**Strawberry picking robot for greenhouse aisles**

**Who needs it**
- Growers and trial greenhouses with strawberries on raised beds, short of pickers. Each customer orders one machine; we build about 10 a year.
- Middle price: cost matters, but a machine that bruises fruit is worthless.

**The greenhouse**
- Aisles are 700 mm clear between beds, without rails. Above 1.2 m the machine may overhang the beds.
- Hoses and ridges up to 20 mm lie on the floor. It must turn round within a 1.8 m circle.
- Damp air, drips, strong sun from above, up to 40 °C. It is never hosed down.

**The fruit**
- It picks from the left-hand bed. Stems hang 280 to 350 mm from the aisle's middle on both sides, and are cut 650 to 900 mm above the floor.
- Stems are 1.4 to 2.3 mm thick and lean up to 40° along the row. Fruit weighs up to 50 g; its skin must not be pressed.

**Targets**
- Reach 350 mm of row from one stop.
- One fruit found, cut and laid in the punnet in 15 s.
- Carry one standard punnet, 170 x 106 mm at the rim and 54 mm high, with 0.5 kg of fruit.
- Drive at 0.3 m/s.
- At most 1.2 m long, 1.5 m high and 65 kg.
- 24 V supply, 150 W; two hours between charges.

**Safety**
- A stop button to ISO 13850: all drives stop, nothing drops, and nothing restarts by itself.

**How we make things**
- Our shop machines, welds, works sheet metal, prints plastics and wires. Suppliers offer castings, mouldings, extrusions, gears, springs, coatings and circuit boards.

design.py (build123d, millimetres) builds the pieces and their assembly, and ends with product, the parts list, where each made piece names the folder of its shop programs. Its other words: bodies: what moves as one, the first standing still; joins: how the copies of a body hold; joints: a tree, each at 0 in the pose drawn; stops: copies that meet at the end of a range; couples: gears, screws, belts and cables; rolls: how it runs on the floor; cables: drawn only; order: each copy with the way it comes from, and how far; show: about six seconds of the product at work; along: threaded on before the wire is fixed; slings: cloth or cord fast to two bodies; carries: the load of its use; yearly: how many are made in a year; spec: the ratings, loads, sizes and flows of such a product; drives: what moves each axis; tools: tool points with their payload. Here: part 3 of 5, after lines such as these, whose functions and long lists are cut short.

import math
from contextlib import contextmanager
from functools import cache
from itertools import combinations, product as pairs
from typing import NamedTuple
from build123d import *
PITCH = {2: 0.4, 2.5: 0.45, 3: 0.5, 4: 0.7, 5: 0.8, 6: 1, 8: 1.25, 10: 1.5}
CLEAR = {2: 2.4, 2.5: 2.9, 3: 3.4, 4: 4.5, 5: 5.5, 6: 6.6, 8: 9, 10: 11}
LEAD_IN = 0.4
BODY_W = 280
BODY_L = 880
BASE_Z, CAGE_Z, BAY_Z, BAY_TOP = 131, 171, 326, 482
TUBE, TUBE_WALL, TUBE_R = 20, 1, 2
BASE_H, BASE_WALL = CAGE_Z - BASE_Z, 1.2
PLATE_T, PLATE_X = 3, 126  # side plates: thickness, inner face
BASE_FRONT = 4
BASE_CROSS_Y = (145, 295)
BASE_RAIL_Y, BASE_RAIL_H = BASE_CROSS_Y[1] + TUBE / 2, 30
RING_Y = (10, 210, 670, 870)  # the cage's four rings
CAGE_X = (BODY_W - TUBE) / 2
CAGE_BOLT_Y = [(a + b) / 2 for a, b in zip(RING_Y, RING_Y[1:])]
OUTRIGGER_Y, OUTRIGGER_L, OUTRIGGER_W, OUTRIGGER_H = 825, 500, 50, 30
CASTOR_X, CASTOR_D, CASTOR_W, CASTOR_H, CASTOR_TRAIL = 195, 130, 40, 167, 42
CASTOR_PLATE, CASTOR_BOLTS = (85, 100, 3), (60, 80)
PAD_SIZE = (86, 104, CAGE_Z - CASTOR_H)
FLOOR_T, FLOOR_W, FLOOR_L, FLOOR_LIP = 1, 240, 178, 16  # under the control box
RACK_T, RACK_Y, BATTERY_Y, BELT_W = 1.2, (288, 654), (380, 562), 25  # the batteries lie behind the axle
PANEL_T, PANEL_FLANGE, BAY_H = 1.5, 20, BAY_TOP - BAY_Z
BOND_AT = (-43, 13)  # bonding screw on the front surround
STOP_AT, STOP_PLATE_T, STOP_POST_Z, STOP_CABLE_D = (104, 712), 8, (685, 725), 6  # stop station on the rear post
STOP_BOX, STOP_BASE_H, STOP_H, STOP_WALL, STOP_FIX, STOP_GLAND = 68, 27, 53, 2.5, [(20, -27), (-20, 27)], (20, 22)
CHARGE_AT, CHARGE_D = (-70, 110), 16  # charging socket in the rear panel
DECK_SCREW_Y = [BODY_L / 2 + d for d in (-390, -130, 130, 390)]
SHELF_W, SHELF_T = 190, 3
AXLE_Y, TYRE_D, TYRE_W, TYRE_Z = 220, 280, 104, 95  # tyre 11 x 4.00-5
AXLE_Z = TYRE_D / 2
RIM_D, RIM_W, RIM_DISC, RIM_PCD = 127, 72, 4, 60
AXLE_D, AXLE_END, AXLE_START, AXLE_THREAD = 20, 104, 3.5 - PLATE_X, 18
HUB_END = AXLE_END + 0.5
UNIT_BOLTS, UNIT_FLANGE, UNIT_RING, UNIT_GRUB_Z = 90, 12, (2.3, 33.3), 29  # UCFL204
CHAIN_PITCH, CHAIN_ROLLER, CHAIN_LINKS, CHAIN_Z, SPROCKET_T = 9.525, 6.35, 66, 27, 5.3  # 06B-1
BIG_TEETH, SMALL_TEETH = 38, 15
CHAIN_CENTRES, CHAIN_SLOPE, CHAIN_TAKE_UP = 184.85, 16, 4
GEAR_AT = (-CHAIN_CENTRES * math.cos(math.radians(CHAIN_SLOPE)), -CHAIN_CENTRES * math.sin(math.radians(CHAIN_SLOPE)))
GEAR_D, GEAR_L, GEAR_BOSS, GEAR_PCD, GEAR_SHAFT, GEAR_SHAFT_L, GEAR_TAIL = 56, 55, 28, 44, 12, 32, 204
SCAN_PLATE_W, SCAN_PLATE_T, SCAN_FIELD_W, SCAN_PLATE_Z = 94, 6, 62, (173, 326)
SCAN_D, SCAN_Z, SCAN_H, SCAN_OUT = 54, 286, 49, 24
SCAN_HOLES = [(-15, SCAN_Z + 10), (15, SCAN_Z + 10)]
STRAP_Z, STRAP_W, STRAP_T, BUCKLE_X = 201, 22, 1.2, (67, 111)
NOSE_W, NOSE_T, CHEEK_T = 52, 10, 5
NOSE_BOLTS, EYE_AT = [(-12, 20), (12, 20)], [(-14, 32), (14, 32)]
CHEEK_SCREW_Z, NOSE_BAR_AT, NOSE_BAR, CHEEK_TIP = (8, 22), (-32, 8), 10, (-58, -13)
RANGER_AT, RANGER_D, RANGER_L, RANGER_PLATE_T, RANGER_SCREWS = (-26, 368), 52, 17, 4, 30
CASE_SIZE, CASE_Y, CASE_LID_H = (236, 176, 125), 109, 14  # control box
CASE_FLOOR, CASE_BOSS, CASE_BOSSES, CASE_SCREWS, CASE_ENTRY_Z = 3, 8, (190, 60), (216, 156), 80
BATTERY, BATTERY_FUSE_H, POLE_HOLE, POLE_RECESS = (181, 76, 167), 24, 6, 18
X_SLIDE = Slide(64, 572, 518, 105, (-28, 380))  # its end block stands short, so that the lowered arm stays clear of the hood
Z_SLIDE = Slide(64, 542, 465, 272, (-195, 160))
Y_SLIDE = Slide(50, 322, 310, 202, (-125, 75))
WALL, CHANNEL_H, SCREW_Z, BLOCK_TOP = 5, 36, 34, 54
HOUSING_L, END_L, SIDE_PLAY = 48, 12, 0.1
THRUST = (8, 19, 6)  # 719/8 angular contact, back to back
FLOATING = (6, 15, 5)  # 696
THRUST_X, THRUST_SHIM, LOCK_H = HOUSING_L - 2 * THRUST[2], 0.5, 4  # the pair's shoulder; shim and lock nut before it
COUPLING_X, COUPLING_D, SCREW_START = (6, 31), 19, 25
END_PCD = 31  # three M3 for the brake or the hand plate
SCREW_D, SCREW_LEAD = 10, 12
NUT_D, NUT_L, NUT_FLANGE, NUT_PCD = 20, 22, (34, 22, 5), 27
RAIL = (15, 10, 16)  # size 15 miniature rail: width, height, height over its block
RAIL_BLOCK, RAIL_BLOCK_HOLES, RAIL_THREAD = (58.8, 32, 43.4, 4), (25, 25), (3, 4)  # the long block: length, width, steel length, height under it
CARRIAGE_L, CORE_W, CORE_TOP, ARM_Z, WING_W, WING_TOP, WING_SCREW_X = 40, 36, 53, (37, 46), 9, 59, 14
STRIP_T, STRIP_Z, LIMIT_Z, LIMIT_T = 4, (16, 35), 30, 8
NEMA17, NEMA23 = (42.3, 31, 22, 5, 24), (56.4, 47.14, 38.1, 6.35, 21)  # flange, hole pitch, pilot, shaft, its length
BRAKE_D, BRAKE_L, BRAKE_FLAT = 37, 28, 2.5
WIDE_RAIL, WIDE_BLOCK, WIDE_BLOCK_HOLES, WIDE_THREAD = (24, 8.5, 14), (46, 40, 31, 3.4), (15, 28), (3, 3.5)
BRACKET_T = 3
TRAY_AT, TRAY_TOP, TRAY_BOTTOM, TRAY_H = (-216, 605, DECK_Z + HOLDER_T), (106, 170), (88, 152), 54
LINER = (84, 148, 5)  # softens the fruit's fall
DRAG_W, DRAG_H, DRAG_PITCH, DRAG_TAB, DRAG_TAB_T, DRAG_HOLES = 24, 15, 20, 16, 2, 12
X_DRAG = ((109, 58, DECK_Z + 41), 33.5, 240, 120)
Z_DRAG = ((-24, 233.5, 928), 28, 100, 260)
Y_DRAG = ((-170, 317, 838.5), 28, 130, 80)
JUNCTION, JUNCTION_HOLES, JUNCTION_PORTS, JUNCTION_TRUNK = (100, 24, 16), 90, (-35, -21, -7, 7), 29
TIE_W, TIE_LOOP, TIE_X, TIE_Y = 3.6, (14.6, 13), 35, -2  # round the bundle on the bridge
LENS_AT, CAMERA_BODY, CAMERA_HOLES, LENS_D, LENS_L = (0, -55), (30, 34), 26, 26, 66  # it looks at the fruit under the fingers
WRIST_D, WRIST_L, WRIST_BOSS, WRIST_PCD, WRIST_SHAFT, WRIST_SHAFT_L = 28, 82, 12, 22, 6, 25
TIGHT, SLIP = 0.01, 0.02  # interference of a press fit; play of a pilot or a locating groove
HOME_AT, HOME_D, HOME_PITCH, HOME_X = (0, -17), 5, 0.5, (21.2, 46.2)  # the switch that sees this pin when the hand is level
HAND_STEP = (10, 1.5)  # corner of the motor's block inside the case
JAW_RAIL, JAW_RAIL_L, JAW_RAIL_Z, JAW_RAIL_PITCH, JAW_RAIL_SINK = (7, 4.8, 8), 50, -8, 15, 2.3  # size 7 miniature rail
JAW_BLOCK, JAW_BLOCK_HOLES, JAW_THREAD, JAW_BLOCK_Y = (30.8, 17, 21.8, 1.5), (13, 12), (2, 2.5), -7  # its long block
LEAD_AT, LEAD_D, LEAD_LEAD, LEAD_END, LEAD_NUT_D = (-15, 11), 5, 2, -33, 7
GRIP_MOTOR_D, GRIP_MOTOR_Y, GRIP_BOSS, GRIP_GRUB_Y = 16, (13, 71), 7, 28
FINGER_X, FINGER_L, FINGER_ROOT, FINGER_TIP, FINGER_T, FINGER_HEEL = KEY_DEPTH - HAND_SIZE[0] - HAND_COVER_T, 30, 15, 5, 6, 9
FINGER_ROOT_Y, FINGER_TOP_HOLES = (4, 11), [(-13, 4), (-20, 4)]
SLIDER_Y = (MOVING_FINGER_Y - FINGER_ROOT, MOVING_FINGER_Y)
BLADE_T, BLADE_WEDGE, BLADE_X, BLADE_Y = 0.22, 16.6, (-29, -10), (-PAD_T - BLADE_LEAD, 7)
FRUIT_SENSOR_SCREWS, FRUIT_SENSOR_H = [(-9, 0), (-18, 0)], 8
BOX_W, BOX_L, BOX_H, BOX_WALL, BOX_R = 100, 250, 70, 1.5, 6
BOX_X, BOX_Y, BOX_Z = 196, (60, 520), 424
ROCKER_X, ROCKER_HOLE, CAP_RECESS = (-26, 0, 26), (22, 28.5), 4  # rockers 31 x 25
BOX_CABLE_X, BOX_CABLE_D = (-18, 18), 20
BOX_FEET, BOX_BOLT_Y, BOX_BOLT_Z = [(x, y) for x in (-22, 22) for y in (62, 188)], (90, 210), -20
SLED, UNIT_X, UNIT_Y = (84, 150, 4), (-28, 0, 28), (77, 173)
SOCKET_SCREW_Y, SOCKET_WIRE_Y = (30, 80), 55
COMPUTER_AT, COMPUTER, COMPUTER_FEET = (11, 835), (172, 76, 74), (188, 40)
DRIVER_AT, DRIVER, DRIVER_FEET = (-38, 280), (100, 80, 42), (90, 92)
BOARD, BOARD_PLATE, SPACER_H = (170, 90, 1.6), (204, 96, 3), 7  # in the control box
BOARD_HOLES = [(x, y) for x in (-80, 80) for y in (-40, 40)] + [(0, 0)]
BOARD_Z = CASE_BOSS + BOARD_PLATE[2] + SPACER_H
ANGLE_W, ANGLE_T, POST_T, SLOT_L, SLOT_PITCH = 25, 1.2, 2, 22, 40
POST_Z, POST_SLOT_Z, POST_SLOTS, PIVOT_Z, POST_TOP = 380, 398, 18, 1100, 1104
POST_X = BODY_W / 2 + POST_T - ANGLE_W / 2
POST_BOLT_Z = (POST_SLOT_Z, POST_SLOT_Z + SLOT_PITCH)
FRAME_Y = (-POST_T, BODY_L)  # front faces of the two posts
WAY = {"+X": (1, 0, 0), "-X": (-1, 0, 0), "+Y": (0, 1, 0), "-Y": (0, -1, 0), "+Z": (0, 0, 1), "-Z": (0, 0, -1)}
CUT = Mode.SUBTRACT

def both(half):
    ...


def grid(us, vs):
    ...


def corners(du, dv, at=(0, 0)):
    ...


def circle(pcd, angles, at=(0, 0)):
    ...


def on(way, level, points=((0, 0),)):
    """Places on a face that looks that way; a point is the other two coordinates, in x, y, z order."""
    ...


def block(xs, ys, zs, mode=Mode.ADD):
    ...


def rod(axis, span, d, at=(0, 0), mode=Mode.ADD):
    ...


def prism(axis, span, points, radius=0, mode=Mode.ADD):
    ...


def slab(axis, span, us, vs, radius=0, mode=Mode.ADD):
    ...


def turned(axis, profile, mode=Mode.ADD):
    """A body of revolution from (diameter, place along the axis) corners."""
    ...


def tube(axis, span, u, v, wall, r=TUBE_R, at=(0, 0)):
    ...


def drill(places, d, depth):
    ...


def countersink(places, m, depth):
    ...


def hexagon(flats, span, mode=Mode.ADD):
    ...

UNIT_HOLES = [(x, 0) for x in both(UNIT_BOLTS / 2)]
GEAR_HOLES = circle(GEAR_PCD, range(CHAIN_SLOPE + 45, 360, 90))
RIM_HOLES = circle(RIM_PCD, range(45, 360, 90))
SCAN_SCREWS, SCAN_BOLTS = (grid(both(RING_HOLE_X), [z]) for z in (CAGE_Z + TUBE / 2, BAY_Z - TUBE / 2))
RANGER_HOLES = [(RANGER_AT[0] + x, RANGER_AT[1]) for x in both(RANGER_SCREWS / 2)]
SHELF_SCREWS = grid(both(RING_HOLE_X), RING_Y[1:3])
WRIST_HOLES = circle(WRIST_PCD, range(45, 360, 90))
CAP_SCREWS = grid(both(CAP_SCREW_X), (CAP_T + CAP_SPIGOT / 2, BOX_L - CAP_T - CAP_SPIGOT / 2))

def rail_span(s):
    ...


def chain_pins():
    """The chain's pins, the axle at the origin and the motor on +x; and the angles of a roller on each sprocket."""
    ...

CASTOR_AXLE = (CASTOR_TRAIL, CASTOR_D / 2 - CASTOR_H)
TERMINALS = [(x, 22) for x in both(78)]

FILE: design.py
@cache
def stepper(frame, length):
    """A closed-loop stepper; its flange lies on x = 0 and its body toward -x."""
    side, pitch, pilot, shaft, _ = frame
    holes = corners(pitch, pitch)
    with BuildPart() as piece:
        block((-length, 0), both(side / 2), both(side / 2))
        chamfer(piece.edges().filter_by(Axis.X), 3)
        for x in (-8, 13 - length):  # joints of the end caps
            block((x - 0.6, x), both(side / 2), both(side / 2), CUT)
            slab("X", (x - 0.6, x), both(side / 2 - 1), both(side / 2 - 1), 6)
        rod("X", (0, 1.6), pilot - 0.03)
        drill(on("+X", 1.6), shaft + 0.2, 8)
        drill(on("-X", -length), 16, 1.5)
        rod("X", (-length, 1.5 - length), 8)
        if frame == NEMA17:
            drill(on("+X", 0, holes), 3, 5)
        else:
            drill(on("+X", 0, holes), 5.1, 5)
            for y, z in holes:
                block((-length, -5), (y - math.copysign(4.3, y), 2 * y), (z - math.copysign(4.3, z), 2 * z), CUT)
            for at in corners(48, 22):  # the rear cap's four screws
                rod("X", (-length, 2 - length), 6, at, CUT)
                rod("X", (-length, 2 - length), 5, at)
        block((3 - length, 12 - length), (-side / 2 - 5, 0), both(7))  # keyed plug
    return piece.part


@cache
def stepper_shaft(frame):
    d, length = frame[3:]
    with BuildPart() as piece:
        rod("X", (-6.4, length), d)
        block((3, length), both(d), (d / 2 - 0.5, d), CUT)
    return piece.part


@cache
def make_brake():
    with BuildPart() as piece:  # flange, armature gap and coil
        turned("X", [(12, 0), (BRAKE_D, 0), (BRAKE_D, BRAKE_L), (12, BRAKE_L), (12, 6.2), (26, 6.2), (26, 1.8), (12, 1.8)])
        drill(on("-X", 0, circle(END_PCD, (90, 210, 330))), CLEAR[3], BRAKE_L)
    return piece.part


@cache
def make_brake_disc():
    with BuildPart() as piece:
        turned("X", [(FLOATING[0] + SLIP, 2), (25, 2), (25, 6), (11, 6), (11, 12), (FLOATING[0] + SLIP, 12)])
        block((2, 12), both(2), (BRAKE_FLAT + SLIP, 4))  # its D-shaped bore slides on to the screw's flat
    return piece.part


@cache
def make_limit_switch():
    with BuildPart() as piece:
        slab("Y", (0, LIMIT_T), both(13), (-5, 5.5), 1)
        countersink(on("+Y", LIMIT_T), 3, LIMIT_T)
    return piece.part


@cache
def drag_chain(radius, outer_run, inner_run):
    """Runs along +x from the bend's middle; the run at -y is fixed by its outer face, the other by its inner."""
    half, high = DRAG_W / 2, DRAG_H / 2
    def band(thick, zs, mode):
        with BuildSketch(Plane.XY.offset(zs[0])) as side:
            with BuildLine():
                for r in (radius - thick, radius + thick):
                    Line((outer_run, -r), (0, -r))
                    ThreePointArc((0, -r), (-r, 0), (0, r))
                    Line((0, r), (inner_run, r))
                Line((outer_run, -radius - thick), (outer_run, thick - radius))
                Line((inner_run, radius + thick), (inner_run, radius - thick))
            make_face()
        extrude(side.sketch, amount=zs[1] - zs[0], dir=(0, 0, 1), mode=mode)
    links = [Pos(x, y) for run, y in ((outer_run, -radius), (inner_run, radius)) for x in range(DRAG_PITCH // 2, run, DRAG_PITCH)]
    links += [Rot(0, 0, 18 + 36 * k) * Pos(0, radius) for k in range(5)]
    with BuildPart() as piece:
        band(high, both(half), Mode.ADD)
        band(high - 1.5, both(half - 2.5), CUT)
        with Locations(*links):
            Box(11, DRAG_H + 4, DRAG_W - 5, mode=CUT)  # between the cross bars
            with Locations((0, -high), (0, high)):
                Box(3, 6, DRAG_W, mode=CUT)  # between the links
            Cylinder(2, DRAG_W, mode=CUT)  # their pins
        for run, y in ((outer_run, -radius - high), (inner_run, radius - high)):
            block((run - 2, run + DRAG_TAB), (y, y + DRAG_TAB_T), both(half))
            countersink(on("+Y", y + DRAG_TAB_T, [(run + DRAG_TAB / 2, z) for z in both(DRAG_HOLES / 2)]), 3, DRAG_TAB_T)
    return piece.part


@cache
def make_mast_plug():
    with BuildPart() as piece:
        slab("Y", (-12, 0), both(10), both(15), 2)
        block(both(12), (-9, 0), both(5))
    return piece.part


@cache
def make_junction_block():
    l, w, h = JUNCTION
    with BuildPart() as piece:
        slab("Z", (0, h), both(l / 2), both(w / 2), 3)
        for x in JUNCTION_PORTS:
            rod("Z", (h, h + 5), 10, (x, 0))  # keyed M8 plugs
        rod("Z", (h, h + 5), 15, (JUNCTION_TRUNK, 0))  # M12, 12-pole
        drill(on("+Z", h, [(x, 0) for x in both(JUNCTION_HOLES / 2)]), CLEAR[3], h)
    return piece.part


@cache
def make_cable_tie():
    w, h = TIE_LOOP
    with BuildPart() as piece:
        tube("X", both(TIE_W / 2), w + 2, h + 2, 1, 3.5, (TIE_Y, 0))
        block(both(TIE_W / 2 + 1), (TIE_Y - w / 2 - 5, TIE_Y - w / 2), both(3))
    return piece.part


@cache
def make_tray():
    def outline(z, inset):
        w, l = (b + (t - b - 6) * z / TRAY_H - 2 * inset for b, t in zip(TRAY_BOTTOM, TRAY_TOP))
        with BuildSketch(Plane.XY.offset(z)) as level:
            RectangleRounded(w, l, 10 - inset)
        return level.sketch.face()
    with BuildPart() as piece:
        loft([outline(0, 0), outline(TRAY_H, 0)])
        slab("Z", (TRAY_H - 1, TRAY_H), both(TRAY_TOP[0] / 2), both(TRAY_TOP[1] / 2), 12)
        slab("Z", (-2, 0), both(25.7), both(51.7), 8)
        loft([outline(0.8, 0.8), outline(TRAY_H, 0.8)], mode=CUT)
    return piece.part


@cache
def make_tray_liner():
    w, l, t = LINER
    with BuildPart() as piece:
        slab("Z", (0, t), both(w / 2), both(l / 2), 9)
    return piece.part


@cache
def make_strawberry():
    with BuildPart() as piece:  # it lies on its shoulder
        with BuildSketch(Plane.XZ):
            with BuildLine():
                Polyline((0, 46), (0, 0), (10, 0))
                Spline((10, 0), (18, 12), (15, 29), (0, 46), tangents=((1, 0), (-1, 0)))
            make_face()
        revolve(axis=Axis.Z)
    return piece.part


@cache
def make_camera():
    depth, side = CAMERA_BODY
    with BuildPart() as piece:
        slab("X", (0, depth), both(side / 2), both(side / 2), 3)
        turned("X", [(0, 0), (LENS_D, 0), (LENS_D, -18), (LENS_D - 3, -18), (LENS_D - 3, -24), (LENS_D, -24), (LENS_D, -38), (LENS_D - 3, -38), (LENS_D - 3, -42), (LENS_D, -42),
                     (LENS_D, -LENS_L), (LENS_D - 3, -LENS_L), (LENS_D - 8, 5 - LENS_L), (0, 3 - LENS_L)])
        drill(on("-X", 0, corners(CAMERA_HOLES, CAMERA_HOLES)), 3, 6)
    return piece.part


@cache
def make_wrist_motor():
    with BuildPart() as piece:
        turned("X", [(0, 8), (WRIST_SHAFT + 0.2, 8), (WRIST_SHAFT + 0.2, -2), (WRIST_BOSS - 0.03, -2), (WRIST_BOSS - 0.03, 0), (WRIST_D, 0), (WRIST_D, 33), (WRIST_D - 1, 33), (WRIST_D - 1, WRIST_L - 11),
                     (WRIST_D - 3, WRIST_L - 11), (WRIST_D - 3, WRIST_L), (0, WRIST_L)])
        block((WRIST_L, WRIST_L + 6), both(7), both(3))  # keyed 6-pole plug
        drill(on("-X", 0, WRIST_HOLES), 3, 6)
    return piece.part


@cache
def make_wrist_shaft():
    with BuildPart() as piece:
        rod("X", (-WRIST_SHAFT_L, 8), WRIST_SHAFT - 0.02)
        block((-WRIST_SHAFT_L, -12), both(WRIST_SHAFT), (WRIST_SHAFT / 2 - 0.5, WRIST_SHAFT), CUT)
    return piece.part


@cache
def make_home_switch():
    with BuildPart() as piece:
        rod("X", HOME_X, HOME_D)
    return piece.part


@cache
def make_home_switch_nut():
    with BuildPart() as piece:
        hexagon(7, (0, 2.5))
        rod("Z", (0, 2.5), HOME_D, mode=CUT)
    return piece.part


@cache
def make_grip_motor():
    (face, tail), d, bore = GRIP_MOTOR_Y, GRIP_MOTOR_D - 2 * SLIP, LEAD_D + 0.2
    with BuildPart() as piece:  # thrust bearing, gearbox, motor and encoder
        turned("Y", [(0, face + 6), (bore, face + 6), (bore, face - 2), (GRIP_BOSS, face - 2), (GRIP_BOSS, face), (d, face), (d, tail - 12), (d - 1, tail - 12), (d - 1, tail), (0, tail)])
        block(both(5), (tail, tail + 5), both(2.5))  # keyed 6-pole plug
    return piece.part


@cache
def make_lead_screw():
    with BuildPart() as piece:
        turned("Y", [(0, LEAD_END), (LEAD_D - 2 * LEAD_IN, LEAD_END), (LEAD_D, LEAD_END + LEAD_IN), (LEAD_D, GRIP_MOTOR_Y[0] + 6), (0, GRIP_MOTOR_Y[0] + 6)])
    return piece.part


@cache
def make_lead_nut():
    (face, end), d = SLIDER_Y, LEAD_NUT_D + 3 * TIGHT
    with BuildPart() as piece:  # the flange takes the closing force
        turned("Y", [(LEAD_D, face - 1), (LEAD_NUT_D + 2, face - 1), (LEAD_NUT_D + 2, face), (d, face), (d, end), (LEAD_D, end)])
    return piece.part


@cache
def make_blade():
    edge, back = BLADE_Y
    with BuildPart() as piece:
        prism("X", BLADE_X, [(edge, 0), (edge + BLADE_T / math.tan(math.radians(BLADE_WEDGE)), -BLADE_T), (back, -BLADE_T), (back, 0)])
        drill(on("+Z", 0, FINGER_TOP_HOLES), CLEAR[2], BLADE_T)
    return piece.part


@cache
def make_fruit_sensor():
    with BuildPart() as piece:
        slab("Z", (-FRUIT_SENSOR_H, 0), (-27, -4), both(5.5), 1.5)
        drill(on("+Z", 0, FRUIT_SENSOR_SCREWS), CLEAR[2.5], FRUIT_SENSOR_H)
        drill(on("-X", -27, [(y, -FRUIT_SENSOR_H / 2) for y in both(2.2)]), 3, 0.5)
    return piece.part


@cache
def make_blade_label():
    with BuildPart() as piece:
        prism("Z", (0, 0.2), [(-10, -9), (10, -9), (0, 9)], 1)
    return piece.part


# ---------------------------------------------------------------- bought electrics

@cache
def make_rocker():
    with BuildPart() as piece:  # the panel's face lies on y = 0
        slab("Y", (-2, 0), both(12.5), both(15.5), 1.5)
        block(both(10.9), (0, 17), both(14.1))
        prism("X", both(4), [(2, -14.7), (9, -14.1), (9, 14.1), (2, 14.7)])  # spring barbs
        prism("X", both(9.5), [(-2, -11.5), (-2, 11.5), (-6.5, 11.5), (-3.5, 0), (-3, -11.5)])
        for x, z in corners(11, 12):
            block((x - 3, x + 3), (17, 26), (z - 0.4, z + 0.4))
    return piece.part


@cache
def box_unit(length, height, fins=0):
    """A module that stands on the sled on two ears."""
    middle = sum(UNIT_Y) / 2
    with BuildPart() as piece:
        block(both(12), (UNIT_Y[0] - 5, UNIT_Y[1] + 5), (0, 2))
        slab("Z", (2, height), both(12), (middle - length / 2, middle + length / 2), 1.5)
        block(both(5), (middle - length / 2 + 5, middle + length / 2 - 5), (height, height + 7))  # plug-in terminals
        for k in range(fins):
            block((9, 12), (middle - length / 2, middle + length / 2), (6 + 6 * k, 9 + 6 * k), CUT)
        drill(on("+Z", 2, [(0, y) for y in UNIT_Y]), CLEAR[3], 2)
    return piece.part


@cache
def make_power_socket():
    with BuildPart() as piece:
        slab("Z", (0, 3), both(8), (SOCKET_SCREW_Y[0] - 6, SOCKET_SCREW_Y[1] + 6), 2)
        slab("Z", (3, 22), both(8), (SOCKET_SCREW_Y[0] + 5, SOCKET_SCREW_Y[1] - 5), 2)
        block(both(5), (SOCKET_WIRE_Y - 12, SOCKET_WIRE_Y + 12), (10, 22), CUT)
        drill(on("+Z", 3, [(0, y) for y in SOCKET_SCREW_Y]), CLEAR[3], 3)
    return piece.part


@cache
def make_power_plug():
    with BuildPart() as piece:
        block(both(5 + 2 * TIGHT), (SOCKET_WIRE_Y - 12, SOCKET_WIRE_Y + 12), (10, 22))
        prism("X", both(8), [(SOCKET_WIRE_Y - 14, 22), (SOCKET_WIRE_Y + 70, 22), (SOCKET_WIRE_Y + 70, 38), (SOCKET_WIRE_Y - 8, 38)], 3)
    return piece.part

@cache
def make_computer():
    w, l, h = COMPUTER
    with BuildPart() as piece:
        slab("Y", both(l / 2), both(w / 2), (0, h), 4)
        block(both(COMPUTER_FEET[0] / 2 + 6), both(l / 2 - 4), (0, 2))
        drill(on("+Z", 2, corners(*COMPUTER_FEET)), CLEAR[4], 2)
        for x in range(-60, 61, 24):
            block((x - 8, x + 8), (l / 2 - 6, l / 2), (14, 22), CUT)  # sockets
    return piece.part


@cache
def make_wheel_driver():
    w, l, h = DRIVER
    with BuildPart() as piece:
        slab("Y", both(l / 2), both(w / 2), (0, h), 3)
        block(both(w / 2), both(DRIVER_FEET[1] / 2 + 5), (0, 2))
        drill(on("+Z", 2, corners(*DRIVER_FEET)), CLEAR[3], 2)
        for x in range(-40, 41, 10):
            block((x - 2.5, x + 2.5), (6 - l / 2, l / 2 - 6), (h - 8, h), CUT)
    return piece.part


@cache
def make_charging_socket():
    with BuildPart() as piece:
        turned("Z", [(0, -13), (CHARGE_D - 4, -13), (CHARGE_D - 4, -8), (CHARGE_D, -8), (CHARGE_D, 0), (CHARGE_D + 4, 0), (CHARGE_D + 4, 2), (CHARGE_D + 2, 2), (CHARGE_D + 2, 9), (0, 9)])
    return piece.part


@cache
def make_stop_base():
    half = STOP_BOX / 2
    with BuildPart() as piece:
        slab("Z", (0, STOP_BASE_H), both(half), both(half), 4)
        slab("Z", (STOP_WALL, STOP_BASE_H), both(half - STOP_WALL), both(half - STOP_WALL), 1.5, CUT)
        drill(on("-Z", 0, STOP_FIX), CLEAR[4], STOP_WALL)
        drill(on("-Y", -half, [(0, STOP_BASE_H / 2)]), STOP_GLAND[0], STOP_WALL)
    return piece.part


@cache
def make_stop_lid():
    half = STOP_BOX / 2
    with BuildPart() as piece:  # with the button's collar and its contact block
        slab("Z", (STOP_BASE_H, STOP_H), both(half), both(half), 4)
        slab("Z", (STOP_BASE_H, STOP_H - STOP_WALL), both(half - STOP_WALL), both(half - STOP_WALL), 1.5, CUT)
        block(both(15), both(15), (10, STOP_H))
        turned("Z", [(0, STOP_H), (29.5, STOP_H), (29.5, STOP_H + 11), (18.2, STOP_H + 11), (18.2, STOP_H + 5), (0, STOP_H + 5)])
    return piece.part


@cache
def make_stop_head():
    with BuildPart() as piece:
        rod("Z", (STOP_H + 20, STOP_H + 39), 40)
        fillet(piece.edges().group_by(Axis.Z)[-1], 9)
        rod("Z", (STOP_H + 10, STOP_H + 20), 18)
    return piece.part


@cache
def make_stop_gland():
    d, h = STOP_GLAND
    with BuildPart() as piece:
        hexagon(24, (0, 5))
        turned("Z", [(0, -6), (d, -6), (d, 8), (d + 3, 8), (d + 3, h - 5), (d - 6, h), (0, h)])
        rod("Z", (-6, h), STOP_CABLE_D + 0.2, mode=CUT)
    return piece.part


@cache
def grommet(hole, bore, panel):
    with BuildPart() as piece:
        turned("Z", [(bore, 1.5), (hole + 4, 1.5), (hole + 4, 0), (hole, 0), (hole, -panel), (hole + 3, -panel), (hole + 3, -panel - 1.5), (bore, -panel - 1.5)])
    return piece.part


# ---------------------------------------------------------------- parts list

STEEL, SHEET_STEEL, STAINLESS, PLATE, EXTRUSION, SHEET = "mild steel S235", "steel DC01", "stainless steel 304", "aluminium 6061-T6", "aluminium 6063-T6", "aluminium 5052-H32"
BASE_GREEN, CAGE_GREEN, BAY_GREEN, WHITE = "#5a9e38 paint", "#3f8a3c paint", "#62b21e paint", "#f1f2f0 paint"
BRIGHT, BLACK, SLATE, GREY, CHAMPAGNE = "aluminium", "#232426 anodised aluminium", "#46484b anodised aluminium", "#77767a anodised aluminium", "#b3ad9c anodised aluminium"
# Cut edges that a hand meets are broken 0.2 to 0.4: tumbled on small pieces, chamfered on deck and side plates, brushed on long or thin sheet and on sawn ends.
PIECES = {}


def made(material, finish, *names):
    for name in names:
        PIECES[name] = {"folder": name.lower().replace(" ", "_"), "material": material, "finish": finish}


def bought(what, *parts, **more):
    """A unit as sold; each part is a name, a material, a finish, grams and its threads."""
    for name, material, finish, grams, *threads in parts:
        PIECES[name] = {"bought": what, "material": material, "finish": finish, "grams": grams, **more}
        if threads:
            PIECES[name]["threads"] = threads[0]


def xyz(v):
    return [round(c, 3) + 0 for c in Vector(v)]


def threads(places, m, depth, pitch=None, male=False):
    return [{"male": male, "d": m, "pitch": pitch or PITCH[m], "from": xyz(at.position), "to": xyz((at * Pos(0, 0, -depth)).position)} for at in places]


made(STEEL, BASE_GREEN, "Front tube", "Base cross tube", "Base rail", "Side plate", "Bearing web", "Outrigger", "Castor pad")
made(STEEL, CAGE_GREEN, "Cage upright", "Cage cross tube", "Scanner tube", "Short cage rail", "Long cage rail")
made(SHEET_STEEL, CAGE_GREEN, "Box floor", "Battery rack")
made(SHEET, BAY_GREEN, "Bay side", "Front surround", "Rear panel")
made("structural steel S355", WHITE, "Post")
made(SHEET_STEEL, WHITE, "Shade arm", "Brace")
made("steel C45", "blackened steel", "Axle")
made(PLATE, BRIGHT, "Deck", "Wheel hub", "Nose block", "Nose cheek", "Nose bar", "Motor plate", "Foot plate", "Upright", "Rib", "Riser", "Bridge", "Adapter",
     "Hand plate", "Wrist housing", "Wrist hub", "Slider", "Box sled", "Board plate", "Stop plate", "Wide carriage", "Narrow carriage", "Z switch strip", "Y switch strip")
made(PLATE, GREY, "Scanner plate")
made(PLATE, BLACK, "Shelf", "Ranger plate", "Wide housing", "Narrow housing", "Wide end block", "Narrow end block", "X switch strip")
made(PLATE, CHAMPAGNE, "Hand case", "Hand cover")
made(EXTRUSION, BRIGHT, "X body")
made(EXTRUSION, BLACK, "Z body")
made(EXTRUSION, SLATE, "Y body")
made(EXTRUSION, "#d3d5d2 paint", "Box sleeve")
made(SHEET, BRIGHT, "X cover", "Z chain bracket", "Y chain bracket", "Tray holder", "Box bracket")
made(SHEET, BLACK, "Z cover")
made(SHEET, SLATE, "Y cover")
made(SHEET, WHITE, "Hood")
made(STAINLESS, "stainless steel", "Finger", "Bearing retainer")
made("stainless steel 420", "stainless steel", "Anvil")
made("foam", "black rubber", "Finger pad")  # dense urethane, 0.3 MPa at a quarter's squeeze: 3 to 8 N on stems of 1.4 to 2.3
made("PA12", "#74787a plastic", "Switch cap", "Cable cap")
made("FR4", "green", "Motion board")

STANDARDS = {"Cap screw": "ISO4762", "Button screw": "ISO7380", "Countersunk screw": "ISO10642", "Hexagon bolt": "ISO4017", "Set screw": "ISO4026", "Tapping screw": "TAPPING",
             "Nylon-insert nut": "ISO7040", "Lock nut": "ISO4035", "Clinch nut": "CLINCH", "Dowel": "ISO2338", "Washer": "ISO7089", "Inner ring": "BEARING", "Outer ring": "BEARING"}
bought("large washer ISO7093 M8, 24 x 2", ("Axle washer", "steel", "zinc steel", 6))
bought("heavy washer DIN7349 M6, 17 x 3", ("Shade washer", "steel", "zinc steel", 4.6))
bought("shim ring 6 x 12 x 1.2, DIN 988", ("Brace shim", "steel", "zinc steel", 1))
bought("shim ring 8 x 11 x 0.5", ("Bearing shim", "steel", "bright steel", 0.2))
bought("shim ring 5 x 10 x 0.5, DIN 988", ("Riser shim", "steel", "bright steel", 0.2))
bought("parallel key DIN6885 A 6 x 6 x 70", ("Axle key", "steel C45", "bright steel", 19))
bought("parallel key DIN6885 A 4 x 4 x 20", ("Motor key", "steel C45", "bright steel", 2.4))
bought("twin-wall polypropylene board 4 mm, 800 g/m2, cut to 715 x 918", ("Shade", "PP", "#f4f5f6 plastic", 525))
bought("hexagon spacer M3 x 7, plain bore", ("Spacer", "PA6", "white plastic", 0.2))
bought("rubber grommet for a 20 mm hole, 20 x 15, 2 mm panel", ("Box grommet", "rubber", "black rubber", 2), flexible=True)
bought("cable tie 3.6 x 140, nylon, 180 N", ("Cable tie", "PA6", "white plastic", 0.6), flexible=True)
bought("spacer sleeve 8 x 5.3 x 19", ("Bay sleeve", "steel", "zinc steel", 4))
bought("spacer sleeve 6 x 4.3 x 19", ("Scanner sleeve", "steel", "zinc steel", 2))
bought("spacer sleeve 8 x 6.4 x 4", ("Shade sleeve", "steel", "zinc steel", 0.6))
bought("rubber grommet for a 32 mm hole, 32 x 28, 6 mm panel", ("Deck grommet", "rubber", "black rubber", 4), flexible=True)
bought("polyurethane rubber buffer 6 x 5, 90 Shore A", ("Short buffer", "rubber", "black rubber", 0.2))
bought("polyurethane rubber buffer 6 x 9, 90 Shore A", ("Buffer", "rubber", "black rubber", 0.3))
bought("pneumatic wheel 11 x 4.00-5 on a split rim, 4 bolts on 60", ("Tyre", "rubber", "#26241f rubber", 1400), ("Rim", "steel", "#55575a paint", 650))
bought("two-bolt flange bearing, size 204, bore 20, bolts 90 apart", ("Bearing unit housing", "cast iron", "#303234 paint", 388),
       ("Bearing unit ring", "bearing steel", "bright steel", 72, threads(on("+Y", 14.1, [(0, UNIT_GRUB_Z)]), 6, 4.1)))
bought("sprocket 06B-1, 38 teeth, bore 20, keyway 6", ("Axle sprocket", "steel C45", "steel", 430, threads(on("+Y", 20, [(0, 9)]), 6, 10)))
bought("sprocket 06B-1, 15 teeth, bore 12, keyway 4", ("Motor sprocket", "steel C45", "steel", 115, threads(on("+Y", 15, [(0, -11)]), 5, 9)))
bought("roller chain 06B-1, simplex, 66 pitches", ("Roller chain", "steel", "grey steel", 260))
bought("planetary gear motor 56 mm, 24 V 40 W, 51:1, 5 N m, with encoder and power-off brake with hand release", ("Wheel gearbox", "steel", "#2a2b2c paint", 620, threads(on("+Z", 0, GEAR_HOLES), 5, 10)),
       ("Wheel motor", "steel", "zinc steel", 900), ("Wheel motor shaft", "steel", "ground steel", 40))
bought("swivel castor, top plate 100 x 85, 130 x 40 rubber, 100 kg", ("Castor plate", "steel", "zinc steel", 304), ("Castor fork", "steel", "zinc steel", 430), ("Castor wheel", "rubber", "black rubber", 390))
bought("enclosure 236 x 176 x 125 with sealed lid and twelve split cable entries, IP54",
       ("Control box", "ABS", "#17181a plastic", 420, threads(on("+Z", CASE_SIZE[2] - CASE_LID_H, corners(*CASE_SCREWS)) + on("+Z", CASE_BOSS, corners(*CASE_BOSSES)), 4, 7)),
       ("Control box lid", "ABS", "#17181a plastic", 150))
bought("hook-and-loop belt 25 x 600", ("Battery belt", "fabric", "black fabric", 14), flexible=True)
bought("sealed lead battery 12 V 17 Ah", ("Battery", "ABS", "#1d1e20 plastic", 5300))
bought("bolt-on battery terminal fuse block with cover, two outputs, 32 V 20 A and 5 A", ("Battery fuse", "PA6", "red plastic", 40))
bought("charging socket with cap, 16 mm hole, 2-pole, keyed, 30 V 7 A", ("Charging socket", "brass", "nickel", 14, threads(on("+Z", -0.5), CHARGE_D, 7.5, 1, True)),
       ("Charging nut", "brass", "nickel", 3, threads(on("+Z", 3), CHARGE_D, 3, 1)))
bought("lashing strap 22 mm with side-release buckle", ("Strap", "fabric", "#9be04a fabric", 22), ("Buckle", "acetal", "black plastic", 6))
PIECES["Strap"]["flexible"] = True
bought("2D laser scanner, 240 deg, 4 m, 5 V 0.5 A, USB", ("Scanner", "PC", "black plastic", 130, threads(on("+Y", 0, [(x, z - SCAN_Z) for x, z in SCAN_HOLES]), 3, 7)),
       ("Scanner cap", "PC", "#1668c8 plastic", 22), ("Scanner guard", "PC", "#e2b04a plastic", 8))
bought("ultrasonic ranger 52 mm, 5 V 30 mA", ("Ranger", "ABS", "#5f6463 plastic", 32, threads(on("+Y", 0, [(x, 0) for x in both(RANGER_SCREWS / 2)]), 3, 7)), ("Ranger face", "aluminium", "aluminium", 4))
bought("infrared floor sensor, 5 V 30 mA", ("Floor sensor", "ABS", "black plastic", 14, threads(on("+Z", 0, [(x, 0) for x in both(8)]), 3, 8)))
bought("bow handle 28 x 42, rod 5, tapped M3", ("Tow eye", "steel", "chrome", 16, threads(on("+Y", 0, [(x, 0) for x, _ in EYE_AT]), 3, 8)))
bought("snap-in rocker switch 31 x 25, 2-pole, 24 V 20 A", ("Rocker", "PA6", "black plastic", 14))
bought("snap-in rocker switch 31 x 25, momentary, 24 V 3 A", ("Start rocker", "PA6", "black plastic", 14))
bought("snap-in rocker circuit breaker 31 x 25, 32 V 3 A", ("Branch breaker", "PA6", "black plastic", 18))
bought("DC contactor 24 V 30 A with holding contact, mirror contact and minus terminal", ("Contactor", "PA6", "grey plastic", 140))
bought("DC converter 24 V to 12 V, 60 W", ("Converter", "aluminium", "aluminium", 150))
bought("closed-loop stepper driver 24 V 3 A with ready output", ("Stepper driver", "aluminium", "black paint", 150))
bought("dual DC motor driver 24 V 2 x 10 A with encoder inputs and brake outputs", ("Wheel driver", "aluminium", "black paint", 320))
bought("panel socket, 2-pole, 30 A, keyed", ("Power socket", "PA6", "#3a3c3e plastic", 18))
bought("angled plug, 2-pole, 30 A, keyed", ("Power plug", "PA6", "#3a3c3e plastic", 26))
bought("fanless computer 12 V 30 W", ("Computer", "aluminium", "#dfe0dc paint", 950))
bought("latching mushroom stop button in a box 68 x 68 x 53 with one M20 entry, 2 NC, 24 V 3 A",
       ("Stop base", "ABS", "grey plastic", 45, threads(on("-Y", -STOP_BOX / 2, [(0, STOP_BASE_H / 2)]), STOP_GLAND[0], STOP_WALL, 1.5)),
       ("Stop lid", "ABS", "yellow plastic", 80), ("Stop head", "PA6", "red plastic", 14))
bought("cable gland M20 for cables of 6 to 12 mm", ("Stop gland", "PA6", "grey plastic", 9, threads(on("+Z", 0), STOP_GLAND[0], 6, 1.5, True)))

SLIDES = {"X": X_SLIDE, "Z": Z_SLIDE, "Y": Y_SLIDE}
SCREW_TAIL = {"X": 1, "Z": 19, "Y": 1}  # the lift's screw reaches into its brake
for axis, s in SLIDES.items():
    long, threaded = rail_span(s)[1] - rail_span(s)[0], s.end - HOUSING_L
    bought(f"profile rail and carriage miniature 15, long, {long} long, 6.37 kN", (f"{axis} rail", "bearing steel", "ground steel", round(1.06 * long)),
           (f"{axis} rail block", "bearing steel", "ground steel", 92, threads(on("+Z", RAIL[2], corners(*RAIL_BLOCK_HOLES)), *RAIL_THREAD)))
    bought(f"ball screw and nut {SCREW_D} x {SCREW_LEAD}, thread {threaded} long",
           (f"{axis} ball screw", "bearing steel", "bright steel", round(0.58 * threaded) + 14,
            threads(on("+X", s.end), SCREW_D, threaded, SCREW_LEAD, True) + threads(on("-X", COUPLING_X[1]), THRUST[0], THRUST_X - COUPLING_X[1], 1, True)),
           (f"{axis} ball nut", "bearing steel", "grey steel", 55, threads(on("+X", CARRIAGE_L / 2 + NUT_FLANGE[2], [(0, SCREW_Z)]), SCREW_D, NUT_L + NUT_FLANGE[2], SCREW_LEAD)))
bought("profile rail and carriage miniature 12 wide, 680 long, 3.9 kN", ("Wide rail", "bearing steel", "ground steel", 1010),
       ("Wide rail block", "bearing steel", "ground steel", 71, threads(on("+Z", WIDE_RAIL[2], corners(*WIDE_BLOCK_HOLES)), *WIDE_THREAD)))
bought(f"profile rail and carriage miniature 7, long, {JAW_RAIL_L} long, 1.37 kN", ("Jaw rail", "bearing steel", "ground steel", 11),
       ("Jaw rail block", "bearing steel", "ground steel", 15, threads(on("+Z", JAW_RAIL[2], corners(*JAW_BLOCK_HOLES)), *JAW_THREAD)))
NEMA17_THREADS = threads(on("+X", 0, corners(NEMA17[1], NEMA17[1])), 3, 5)
bought("NEMA 23 stepper motor with encoder, 56 x 56, 2.8 A, 1.2 N m", ("X motor", "steel", "black paint", 700), ("X motor shaft", "steel", "ground steel", 7))
bought("NEMA 17 stepper motor with encoder, 42 x 54, 1.7 A, 0.42 N m", ("Z motor", "steel", "black paint", 320, NEMA17_THREADS), ("Z motor shaft", "steel", "ground steel", 4))
bought("NEMA 17 stepper motor with encoder, 42 x 36, 1.2 A, 0.26 N m", ("Y motor", "steel", "black paint", 230, NEMA17_THREADS), ("Y motor shaft", "steel", "ground steel", 4))
bought("slit clamp coupling 19 x 25, bores 6.35 and 6", ("X coupling", "aluminium", "aluminium", 12))
bought("slit clamp coupling 19 x 25, bores 5 and 6", ("Coupling", "aluminium", "aluminium", 12))
bought("angular contact ball bearing 719/8, 8 x 19 x 6, sealed", ("Thrust inner ring", "bearing steel", "bright steel", 2.6), ("Thrust outer ring", "bearing steel", "bright steel", 4.6))
bought("spring-applied brake 0.24 N m, 24 V 5 W, 37 x 28, D-shaped bore 6", ("Brake", "steel", "zinc steel", 150), ("Brake disc", "steel", "grey steel", 14))
bought("inductive limit switch, flat, 3 mm on all metals, 24 V NPN NC", ("Limit switch", "PBT", "black plastic", 5))
bought("passive sensor junction block, 4 x M8 4-pole, M12 trunk", ("Junction block", "PA6", "black plastic", 60))
bought("keyed plug pair, 10-pole, on an adhesive mount", ("Mast plug", "PA6", "white plastic", 8))
DRAGS = {"X": X_DRAG, "Z": Z_DRAG, "Y": Y_DRAG}
for axis, (_, radius, *runs) in DRAGS.items():
    long = round(sum(runs) + math.pi * radius)
    bought(f"cable chain 15 x 24, bend radius {radius}, {long} long, with end brackets", (f"{axis} cable chain", "PA6", "black plastic", round(0.15 * long)))
bought("colour camera with C-mount lens, 5 V 0.4 A, USB", ("Camera", "aluminium", "black paint", 150, threads(on("-X", 0, corners(CAMERA_HOLES, CAMERA_HOLES)), 3, 6)))
bought("planetary gear motor 28 mm, 24 V 0.3 A, 264:1, 0.5 N m, with encoder", ("Wrist motor", "steel", "zinc steel", 190, threads(on("-X", 0, WRIST_HOLES), 3, 6)), ("Wrist shaft", "steel", "ground steel", 7))
bought(f"inductive switch M{HOME_D} x {HOME_PITCH}, 25 long, 1.5 mm, 24 V NPN",
       ("Home switch", "stainless steel", "stainless steel", 4, threads(on("-X", HOME_X[0]), HOME_D, HOME_X[1] - HOME_X[0], HOME_PITCH, True)),
       ("Home switch nut", "stainless steel", "stainless steel", 0.5, threads(on("+Z", 2.5), HOME_D, 2.5, HOME_PITCH)))
bought(f"gear motor 16 mm, 24 V 0.2 A, 14:1, 45 mN m, with encoder, thrust bearing and lead screw {LEAD_D} x {LEAD_LEAD} with knurled nut", ("Grip motor", "steel", "black paint", 48),
       ("Lead screw", "stainless steel", "bright steel", 7, threads(on("-Y", LEAD_END), LEAD_D, HAND_STEP[0] - LEAD_END, LEAD_LEAD, True)),
       ("Lead nut", "bronze", "bronze", 2.5, threads(on("+Y", SLIDER_Y[1]), LEAD_D, FINGER_ROOT + 1, LEAD_LEAD)))
bought("single-edge blade 19 x 11 x 0.22, hardened stainless steel", ("Blade", "stainless steel", "bright steel", 0.4))
bought("photoelectric reflex sensor, 24 V NPN", ("Fruit sensor", "PBT", "black plastic", 5))
bought("self-adhesive warning triangle, sharp blade, 20 wide", ("Blade label", "PET", "yellow plastic", 0.1))
bought("clear fruit punnet 170 x 106 x 54", ("Tray", "PET", "clear", 22))
bought("soft polyethylene foam pad for food, 148 x 84 x 5", ("Tray liner", "foam", "white plastic", 2))
bought("strawberry", ("Strawberry", "fruit", "#d9281c plastic", 25), prop=True)


# ---------------------------------------------------------------- where each copy sits, and the order of assembly

PLACES, BODIES, STEPS = {}, {"cart": []}, [[]]
JOINS, JOINTS, COUPLES, STOPS, SLINGS = [], [], [], [], []
HOME = [Location()]
# Nuts have nylon inserts; set screws, the ball screws' lock nuts and all screws in tapped metal go in with medium thread locker.


class Station:
    """Fits pieces to one body; places and directions are those of its frame."""

    def __init__(self, body, frame=Location()):
        self.body, self.frame = body, frame

    def moved(self, by=Location(), body=None):
        return Station(body or self.body, self.frame * by)

    def point(self, at=(0, 0, 0)):
        return xyz((self.frame * Pos(*at)).position)

    def way(self, way):
        return xyz((self.frame * Pos(*WAY.get(way, way))).position - self.frame.position)

    def book(self, name, places=HOME):
        if name not in PIECES:
            kind, size = name.rsplit(" ", 1)
            PIECES[name] = {"bought": f"{STANDARDS[kind]} {size}", **({"finish": "zinc steel"} if "screw" in kind else {})}
        placed = PLACES.setdefault(name, [])
        copies = [f"{name}-{len(placed) + k + 1}" for k in range(len(places))]
        placed += [self.frame * at for at in places]
        BODIES.setdefault(self.body, []).extend(copies)
        return copies

    def step(self, copies, way=None, travel=60, **more):
        if isinstance(way, list):
            more["path"] = [self.way(move) for move in way]
        elif way:
            more.update({"from": self.way(way), "travel": travel})
        STEPS[-1].append({"put": copies, **more})
        return copies

    def put(self, name, places=HOME, way=None, travel=60, **more):
        return self.step(self.book(name, places), way, travel, **more)

    def fasten(self, name, places, travel=None):
        """Screws and nuts come along their own axis."""
        size = name.rsplit(" ", 1)[1]
        travel = travel or (float(size.split("x")[1]) + 3 if "screw" in name or "bolt" in name else 16)
        return self.put(name, places, tuple(Plane(places[0]).z_dir), travel)

    def bolt(self, name, places, grip, path=None, travel=None):
        """Bolts with their nuts, which come by the path where they lie inside."""
        self.fasten(name, places, travel)
        nuts = [at * Pos(0, 0, -grip) * Rot(180, 0, 0) for at in places]
        self.put("Nylon-insert nut " + name.rsplit(" ", 1)[1].split("x")[0], nuts, path or tuple(Plane(nuts[0]).z_dir), 17)

    @contextmanager
    def group(self, name, way, travel=60):
        """What is built on the bench and comes as one."""
        STEPS.append([])
        yield
        steps = STEPS.pop()
        STEPS[-1].append({"group": name, "steps": steps})
        self.step(["@" + name], way, travel)

    def joint(self, name, kind, moves, axis, at=(0, 0, 0), **more):
        JOINTS.append({"name": name, "type": kind, "on": self.body, "moves": moves, "at": self.point(at), "axis": self.way(axis), **more})
        return self.moved(body=moves)

    def bearing(self, size, place, turning, way, travel=60):
        names = ("Thrust inner ring", "Thrust outer ring") if size == "thrust" else (f"Inner ring {size}", f"Outer ring {size}")
        inner, outer = self.step(self.moved(body=turning.body).book(names[0], [place]) + self.book(names[1], [place]), way, travel)
        return [inner], [outer]


def join(first, second, kind):
    JOINS.extend([a, b, kind] for a, b in pairs(first, second))


cart = Station("cart")
SIDES = {"right": Location(), "left": Pos(0, AXLE_Y) * Rot(0, 0, 180) * Pos(0, -AXLE_Y)}
DRIVE_AT = {side: turn * Location(Plane((PLATE_X, AXLE_Y, AXLE_Z), x_dir=(0, 1, 0), z_dir=(1, 0, 0))) for side, turn in SIDES.items()}
ABOUT = Rot(0, 0, 180)
SWEEP = 60  # how early a cable begins to round a corner
BUNDLE_AT = Vector(Z_DRAG[0][0], Z_DRAG[0][1] - Z_DRAG[1], X_DRAG[0][2] + X_DRAG[1])  # the corner where the bundle turns up the mast
TIES = [Pos(TIE_X, BUNDLE_AT.Y, BUNDLE_AT.Z), Pos(BUNDLE_AT + (SWEEP, 0, SWEEP)) * Rot(0, 45, 0) * Pos(0, 0, -SWEEP)]


def weld_chassis():
    front = cart.put("Front tube", [Pos(0, BASE_FRONT + TUBE / 2, BASE_Z)])
    plates = [cart.moved(DRIVE_AT[side]).put("Side plate", HOME, "+Z", 20)[0] for side in ("left", "right")]
    crosses = cart.put("Base cross tube", [Pos(0, y, BASE_Z) for y in BASE_CROSS_Y], "+Z")
    web = cart.put("Bearing web", [DRIVE_AT["right"] * Pos(0, 0, -PLATE_X)], "+Z", 80)
    rails = cart.put("Base rail", [Pos(x, BASE_RAIL_Y, CAGE_Z) for x in both(PLATE_X - TUBE / 2)], "+Z")
    outrigger = cart.put("Outrigger", [Pos(0, OUTRIGGER_Y, CAGE_Z)], "+Z")
    pads = cart.put("Castor pad", [Pos(x, OUTRIGGER_Y, CASTOR_H) for x in both(CASTOR_X)], "-Z")
    floor = cart.put("Box floor", [Pos(0, CASE_Y, CAGE_Z)], "+Z")
    rack = cart.put("Battery rack", [Pos(0, 0, CAGE_Z)], "+Z")
    for a, b in ((front + crosses, plates), (web, crosses), (rails, crosses[1:] + outrigger), (pads, outrigger), (floor, front + crosses[:1]), (rack, rails)):
        join(a, b, "weld")
    JOINS.extend([rail, plate, "weld"] for rail, plate in zip(rails, plates))
    rings = []
    for y in RING_Y:
        turn = Rot(90 if y == RING_Y[0] else 0, 0, 0)  # the front ring's holes look forward
        lower = cart.put("Cage cross tube", [Pos(0, y, CAGE_Z + TUBE / 2) * turn], "+Z")
        posts = cart.put("Cage upright", [Pos(x, y, CAGE_Z) for x in both(CAGE_X)], "+Z", 170)
        upper = cart.put("Scanner tube" if y == RING_Y[0] else "Cage cross tube", [Pos(0, y, BAY_Z - TUBE / 2) * turn], "+Z")
        join(lower + upper, posts, "weld")
        join(lower, rails if y > BASE_RAIL_Y else front if y == RING_Y[0] else [], "weld")
        JOINS.extend([post, foot, "weld"] for post, foot in zip(posts, rails if y > BASE_RAIL_Y else 2 * front if y == RING_Y[0] else plates))
        rings.append(posts)
    for y, name, ahead, behind in zip(CAGE_BOLT_Y, ("Short cage rail", "Long cage rail", "Short cage rail"), rings, rings[1:]):
        for rail, *ends in zip(cart.put(name, [Pos(x, y, BAY_Z - TUBE / 2) for x in both(CAGE_X)], "+Z"), ahead, behind):
            join([rail], ends, "weld")


def fit_wheels():
    _, big, small = chain_pins()
    slope = 180 + CHAIN_SLOPE
    inner = Pos(0, 0, PLATE_T / 2 - PLATE_X) * ABOUT
    units = {}
    for side, at in DRIVE_AT.items():
        frame = cart.moved(at)
        wheel = frame.joint(f"{side} wheel", "hinge", f"{side} wheel", "+Z" if side == "right" else "-Z")
        units[side] = frame, wheel
        for place in (inner, Rot(180, 0, 0)):
            frame.step(frame.book("Bearing unit housing", [place]) + wheel.book("Bearing unit ring", [place]), "-Y", 80)
        frame.bolt("Hexagon bolt M10x30", on("+Z", PLATE_T, UNIT_HOLES), PLATE_T + UNIT_FLANGE)
    units["right"][0].moved(inner).bolt("Hexagon bolt M10x40", on("+Z", UNIT_FLANGE, UNIT_HOLES), PLATE_T + 2 * UNIT_FLANGE)
    for side, (frame, wheel) in units.items():
        keyed = wheel.moved(Rot(0, 0, (slope + big) % (360 / BIG_TEETH)))
        axle = keyed.put("Axle", HOME, "+Z", 240)
        for place in (inner, Rot(180, 0, 0)):
            wheel.moved(place).fasten("Set screw M6x5", on("+Y", AXLE_D / 2 + 5, [(0, UNIT_GRUB_Z)]), 40)
        join(keyed.put("Axle key", HOME, "+X", 20), axle, "press")  # P9 keyways, drawn size on size
        gear = frame.moved(Pos(*GEAR_AT))
        rotor = gear.joint(f"{side} motor", "hinge", f"{side} motor", "+Z" if side == "right" else "-Z").moved(Rot(0, 0, (slope + small) % (360 / SMALL_TEETH) - 96))
        motor = gear.step(gear.book("Wheel gearbox") + gear.book("Wheel motor") + rotor.book("Wheel motor shaft"), [(0, 0, -GEAR_SHAFT_L - 3), (0, -80, 0)])
        gear.fasten("Button screw M5x12", on("+Z", PLATE_T, GEAR_HOLES))
        join(rotor.put("Motor key", HOME, "+X", 10), motor[2:], "press")
        pinion = rotor.put("Motor sprocket", [Pos(0, 0, CHAIN_Z)], "+Z", 40)
        rotor.fasten("Set screw M5x8", on("+Y", GEAR_SHAFT / 2 + 8, [(0, CHAIN_Z - 11)]), 40)
        sprocket_wheel = keyed.put("Axle sprocket", [Pos(0, 0, CHAIN_Z)], "+Z", 100)
        keyed.fasten("Set screw M6x10", on("+Y", 20, [(0, CHAIN_Z + 9)]), 60)
        chain = frame.put("Roller chain", [Pos(0, 0, CHAIN_Z) * Rot(0, 0, slope)], in_place="opened")
        COUPLES.append({"follows": f"{side} motor", "drive": f"{side} wheel", "between": pinion + sprocket_wheel, "belt": chain[0]})
        keyed.put("Wheel hub", HOME, "+Z", 70)
        keyed.put("Axle washer", [Pos(0, 0, HUB_END)], "+Z", 20)
        keyed.fasten("Hexagon bolt M8x16", on("+Z", HUB_END + 2))
        keyed.step(keyed.book("Rim", [Pos(0, 0, TYRE_Z)]) + keyed.book("Tyre", [Pos(0, 0, TYRE_Z)]), "+Z", 100)
        keyed.fasten("Hexagon bolt M8x16", on("+Z", TYRE_Z + RIM_DISC / 2, RIM_HOLES), 60)
    for side, x in zip(("left", "right"), both(CASTOR_X)):
        plate = cart.moved(Pos(x, OUTRIGGER_Y, CASTOR_H))
        fork = plate.joint(f"{side} swivel", "hinge", f"{side} fork", "+Z")
        wheel = fork.joint(f"{side} castor", "hinge", f"{side} castor", "+X", (0, *CASTOR_AXLE))
        plate.step(plate.book("Castor plate") + fork.book("Castor fork") + wheel.book("Castor wheel", [Pos(0, *CASTOR_AXLE)]), "-Z", 60)
        plate.bolt("Hexagon bolt M8x20", on("-Z", -CASTOR_PLATE[2], corners(*CASTOR_BOLTS)), CASTOR_PLATE[2] + PAD_SIZE[2], travel=21)


BATTERY_AT = [Location(Plane((-BATTERY[2] / 2, y, CAGE_Z + RACK_T + BATTERY[1] / 2), x_dir=(0, 1, 0), z_dir=(1, 0, 0))) for y in BATTERY_Y]
POLES = [at * Pos(*tab, BATTERY[2] - 1) for at in BATTERY_AT for tab in TERMINALS]  # minus, the two that are linked, plus
CASE_AT = (0, CASE_Y, CAGE_Z + FLOOR_T)
STATION_AT = Location(Plane((STOP_AT[0], BODY_L + POST_T + STOP_PLATE_T, STOP_AT[1]), x_dir=(-1, 0, 0), z_dir=(0, 1, 0)))


def fit_bay():
    shelf = cart.moved(Pos(0, 0, BAY_Z))
    with shelf.group("shelf", "+Z"):
        shelf.put("Shelf")
        shelf.put("Wheel driver", [Pos(*DRIVER_AT, SHELF_T)], "+Z")
        shelf.fasten("Cap screw M3x6", on("+Z", SHELF_T + 2, corners(*DRIVER_FEET, DRIVER_AT)), 50)
    shelf.fasten("Tapping screw 4.2x13", on("+Z", SHELF_T, SHELF_SCREWS))
    case = cart.moved(Pos(*CASE_AT))
    with case.group("control box", "+Z", 170):
        box = case.put("Control box")
        case.put("Board plate", [Pos(0, 0, CASE_BOSS)], "+Z", 120)
        case.fasten("Cap screw M4x8", on("+Z", CASE_BOSS + BOARD_PLATE[2], corners(*CASE_BOSSES)), 120)
        case.put("Spacer", on("+Z", BOARD_Z - SPACER_H, BOARD_HOLES), "+Z", 120)
        case.put("Motion board", [Pos(0, 0, BOARD_Z)], "+Z", 120)
        case.fasten("Cap screw M3x12", on("+Z", BOARD_Z + BOARD[2], BOARD_HOLES), 120)
        case.put("Control box lid", HOME, "+Z", 20)
        case.fasten("Button screw M4x20", on("+Z", CASE_SIZE[2], corners(*CASE_SCREWS)))
    strap = cart.put("Strap", [Pos(0, 0, STRAP_Z)], in_place="tied")
    cart.put("Buckle", [Pos(0, 0, STRAP_Z)], along=strap[0])
    join(strap, ["Cage upright-1", "Cage upright-2"], "tie")
    join(box, ["Box floor-1"], "rests")
    with shelf.group("bay", "+Z", 80):
        sides = shelf.put("Bay side", [Pos(BODY_W / 2, BODY_L / 2), Pos(-BODY_W / 2, BODY_L / 2) * ABOUT])
        for side, x in zip(sides, both(-CAGE_X)):
            join(shelf.put("Clinch nut M5", on("-Z", BAY_H - PANEL_T, [(x, y) for y in DECK_SCREW_Y]), "-Z", 20), [side], "press")
        join(shelf.put("Front surround", HOME, "-Y") + shelf.put("Rear panel", [Pos(0, BODY_L) * ABOUT], "+Y"), sides, "weld")
    for side in (-1, 1):
        points, outward = grid([side * CAGE_X], CAGE_BOLT_Y), (side * 60, 0, 0)
        shelf.put("Bay sleeve", on("+Z", -TUBE, points), [(0, 0, -TUBE - 2), outward])
        shelf.bolt("Cap screw M5x30", on("+Z", PANEL_T, points), PANEL_T + TUBE, [(0, 0, -12), outward], BAY_H + 35)
    cart.put("Scanner sleeve", on("+Y", TUBE_WALL, SCAN_BOLTS), "+Y", 25)
    shelf.bolt("Button screw M6x12", on("-Y", 0, [BOND_AT]), PANEL_T, [(0, 30, 0), (0, 0, BAY_H + 10)])
    # The batteries slide in and out through the cage's open side, behind the tyre; the pack's two poles lie at its far ends.
    for at, path in zip(BATTERY_AT, ([(0, BATTERY_Y[1] - BATTERY_Y[0], 0), (-260, 0, 0)], [(-260, 0, 0)])):
        cell = cart.put("Battery", [at], path)
        join(cell, ["Battery rack-1"], "rests")
    cart.put("Battery belt", [Pos(0, y, CAGE_Z) for y in BATTERY_Y], in_place="threaded")  # each a closed loop round its battery and through two slots of the rack
    pole = cart.moved(POLES[-1])
    pole.put("Battery fuse", HOME, "+Z", 60)
    pole.put("Hexagon bolt M5x10", on("+Y", 2.5, [(0, -POLE_HOLE)]), [(0, 30, 0), (0, 0, 100)])
    pole.put("Nylon-insert nut M5", on("-Y", -1, [(0, -POLE_HOLE)]), [(0, -8, 0), (0, 0, 100)])
    inlet = cart.moved(on("+Y", BODY_L, [(CHARGE_AT[0], BAY_Z + CHARGE_AT[1])])[0])
    inlet.put("Charging socket", HOME, "+Z", 20)
    inlet.put("Charging nut", [Pos(0, 0, -PANEL_T - 3)], "-Z", 20)


def fit_nose():
    behind = cart.moved(Pos(0, TUBE))
    with behind.group("ranger", [(0, 0, 50), (0, -80, 0)]):
        behind.put("Ranger plate")
        eye = [Pos(RANGER_AT[0], 0, RANGER_AT[1])]
        behind.step(behind.book("Ranger", eye) + behind.book("Ranger face", eye), "-Y", 30)
        behind.fasten("Cap screw M3x10", on("+Y", RANGER_PLATE_T, RANGER_HOLES))
    with cart.group("scanner", "-Y"):
        cart.put("Scanner plate")
        drum = [Pos(0, -SCAN_PLATE_T, SCAN_Z)]
        cart.step(cart.book("Scanner", drum) + cart.book("Scanner cap", drum) + cart.book("Scanner guard", drum), "-Y", 30)
        cart.fasten("Countersunk screw M3x12", on("+Y", 0, SCAN_HOLES))
    cart.fasten("Tapping screw 4.2x13", on("-Y", 1 - SCAN_PLATE_T, SCAN_SCREWS))
    cart.fasten("Button screw M4x30", on("-Y", 1 - SCAN_PLATE_T, SCAN_BOLTS))
    nose = cart.moved(Pos(0, BASE_FRONT, BASE_Z))
    with nose.group("nose block", "-Y"):
        nose.put("Nose block")
        nose.put("Tow eye", [Pos(0, -NOSE_T, EYE_AT[0][1])], "-Y", 20)
        nose.fasten("Countersunk screw M3x16", on("+Y", 0, EYE_AT))
    from_below = [(0, 75, 0), (0, 0, -100)]  # behind the wheel motor
    nose.put("Bay sleeve", on("+Y", BASE_WALL, NOSE_BOLTS), from_below)
    nose.bolt("Cap screw M5x40", on("-Y", -NOSE_T, NOSE_BOLTS), NOSE_T + BASE_WALL + TUBE - TUBE_WALL, from_below)
    with nose.group("nose fork", "-Y", 80):
        bar = nose.moved(Pos(0, *NOSE_BAR_AT))
        bar.put("Nose bar")
        bar.put("Floor sensor", [Pos(0, 0, -NOSE_BAR / 2)], "-Z", 20)
        bar.fasten("Cap screw M3x16", on("+Z", NOSE_BAR / 2, [(x, 0) for x in both(8)]))
        for way, side in (("-X", -1), ("+X", 1)):
            nose.put("Nose cheek", [Pos(side * (NOSE_W + CHEEK_T) / 2, 0)], way, 20)
            nose.fasten("Cap screw M3x10", on(way, side * (NOSE_W / 2 + CHEEK_T), [NOSE_BAR_AT]))
    for way, side in (("-X", -1), ("+X", 1)):
        nose.fasten("Cap screw M3x10", on(way, side * (NOSE_W / 2 + CHEEK_T), [(-NOSE_T / 2, z) for z in CHEEK_SCREW_Z]))

def fit_boxes():
    contents = (("Contactor", "Contactor", "Converter"), ("Stepper driver",) * 3)
    switches = (("Rocker", "Start rocker", "Branch breaker"), ("Branch breaker",) * 3)
    for y, units, rockers, which in zip(BOX_Y, contents, switches, ("power box", "driver box")):
        box = cart.moved(Pos(BOX_X, y, BOX_Z))
        with box.group(which, "+X", 80):
            box.put("Box sleeve")
            with box.group(which + " sled", "+Y", 220):
                box.put("Box sled", [Pos(0, 0, BOX_WALL)])
                for name, x in zip(units, UNIT_X):
                    box.put(name, [Pos(x, 0, BOX_WALL + SLED[2])], "+Z")
                box.fasten("Cap screw M3x5", on("+Z", BOX_WALL + SLED[2] + 2, grid(UNIT_X, UNIT_Y)), 60)
            box.put("Box bracket", HOME, "-Z", 20)
            box.fasten("Cap screw M4x10", on("-Z", -BRACKET_T, BOX_FEET))
            cap = box.put("Switch cap", HOME, "-Y", 40)
            for name, x in zip(rockers, ROCKER_X):
                join(box.put(name, [Pos(x, CAP_RECESS, BOX_H / 2)], "-Y", 40), cap, "snap")
            box.put("Cable cap", [Pos(0, BOX_L) * ABOUT], "+Y", 40)
            box.put("Box grommet", on("+Y", BOX_L - CAP_RECESS, [(x, BOX_H / 2) for x in BOX_CABLE_X]), "+Y", 20)
            box.fasten("Tapping screw 2.9x9.5", on("+Z", BOX_H, CAP_SCREWS))
            socket = box.put("Power socket", [Pos(0, 0, BOX_H)], "+Z", 20)
            box.fasten("Tapping screw 2.9x9.5", on("+Z", BOX_H + 3, [(0, v) for v in SOCKET_SCREW_Y]), 30)
            join(box.put("Power plug", [Pos(0, 0, BOX_H)], "+Z", 30), socket, "press")
        box.bolt("Cap screw M5x12", on("+X", BODY_W / 2 + BRACKET_T - BOX_X, [(v, BOX_BOLT_Z) for v in BOX_BOLT_Y]), BRACKET_T + PANEL_T, [(-30, 0, 0), (0, 0, 120)])


def fit_posts():
    for y, way in zip(FRAME_Y, ("-Y", "+Y")):
        cart.put("Post", [Pos(POST_X, y, POST_Z)], way)
    cart.bolt("Button screw M6x12", on("+X", BODY_W / 2 + POST_T, [(ANGLE_W / 2 - POST_T, z) for z in POST_BOLT_Z]), POST_T + PANEL_T, [(-30, 0, 0), (0, 30, 0), (0, 0, 120)])
    cart.bolt("Button screw M6x12", on("+Y", BODY_L + POST_T, [(POST_X, z) for z in POST_BOLT_Z]), POST_T + PANEL_T, [(0, -30, 0), (-30, 0, 0), (0, 0, 120)])
    cart.put("Stop plate", [Pos(STOP_AT[0], BODY_L + POST_T, STOP_AT[1])], "+Y", 40)
    cart.fasten("Button screw M6x8", on("-Y", BODY_L, [(POST_X, z) for z in STOP_POST_Z]))
    station = cart.moved(STATION_AT)
    head = station.joint("stop button", "slide", "stop button", "-Z", range=[0, 5])
    station.put("Stop base", HOME, "+Z", 40)
    station.fasten("Button screw M4x8", on("+Z", STOP_WALL, STOP_FIX), 40)
    station.put("Stop gland", on("-Y", -STOP_BOX / 2, [(0, STOP_BASE_H / 2)]), "-Y", 20)
    station.step(station.book("Stop lid") + head.book("Stop head"), "+Z", 30)
    STOPS.append({"joint": "stop button", "at": 5, "between": ["Stop head-1", "Stop lid-1"]})
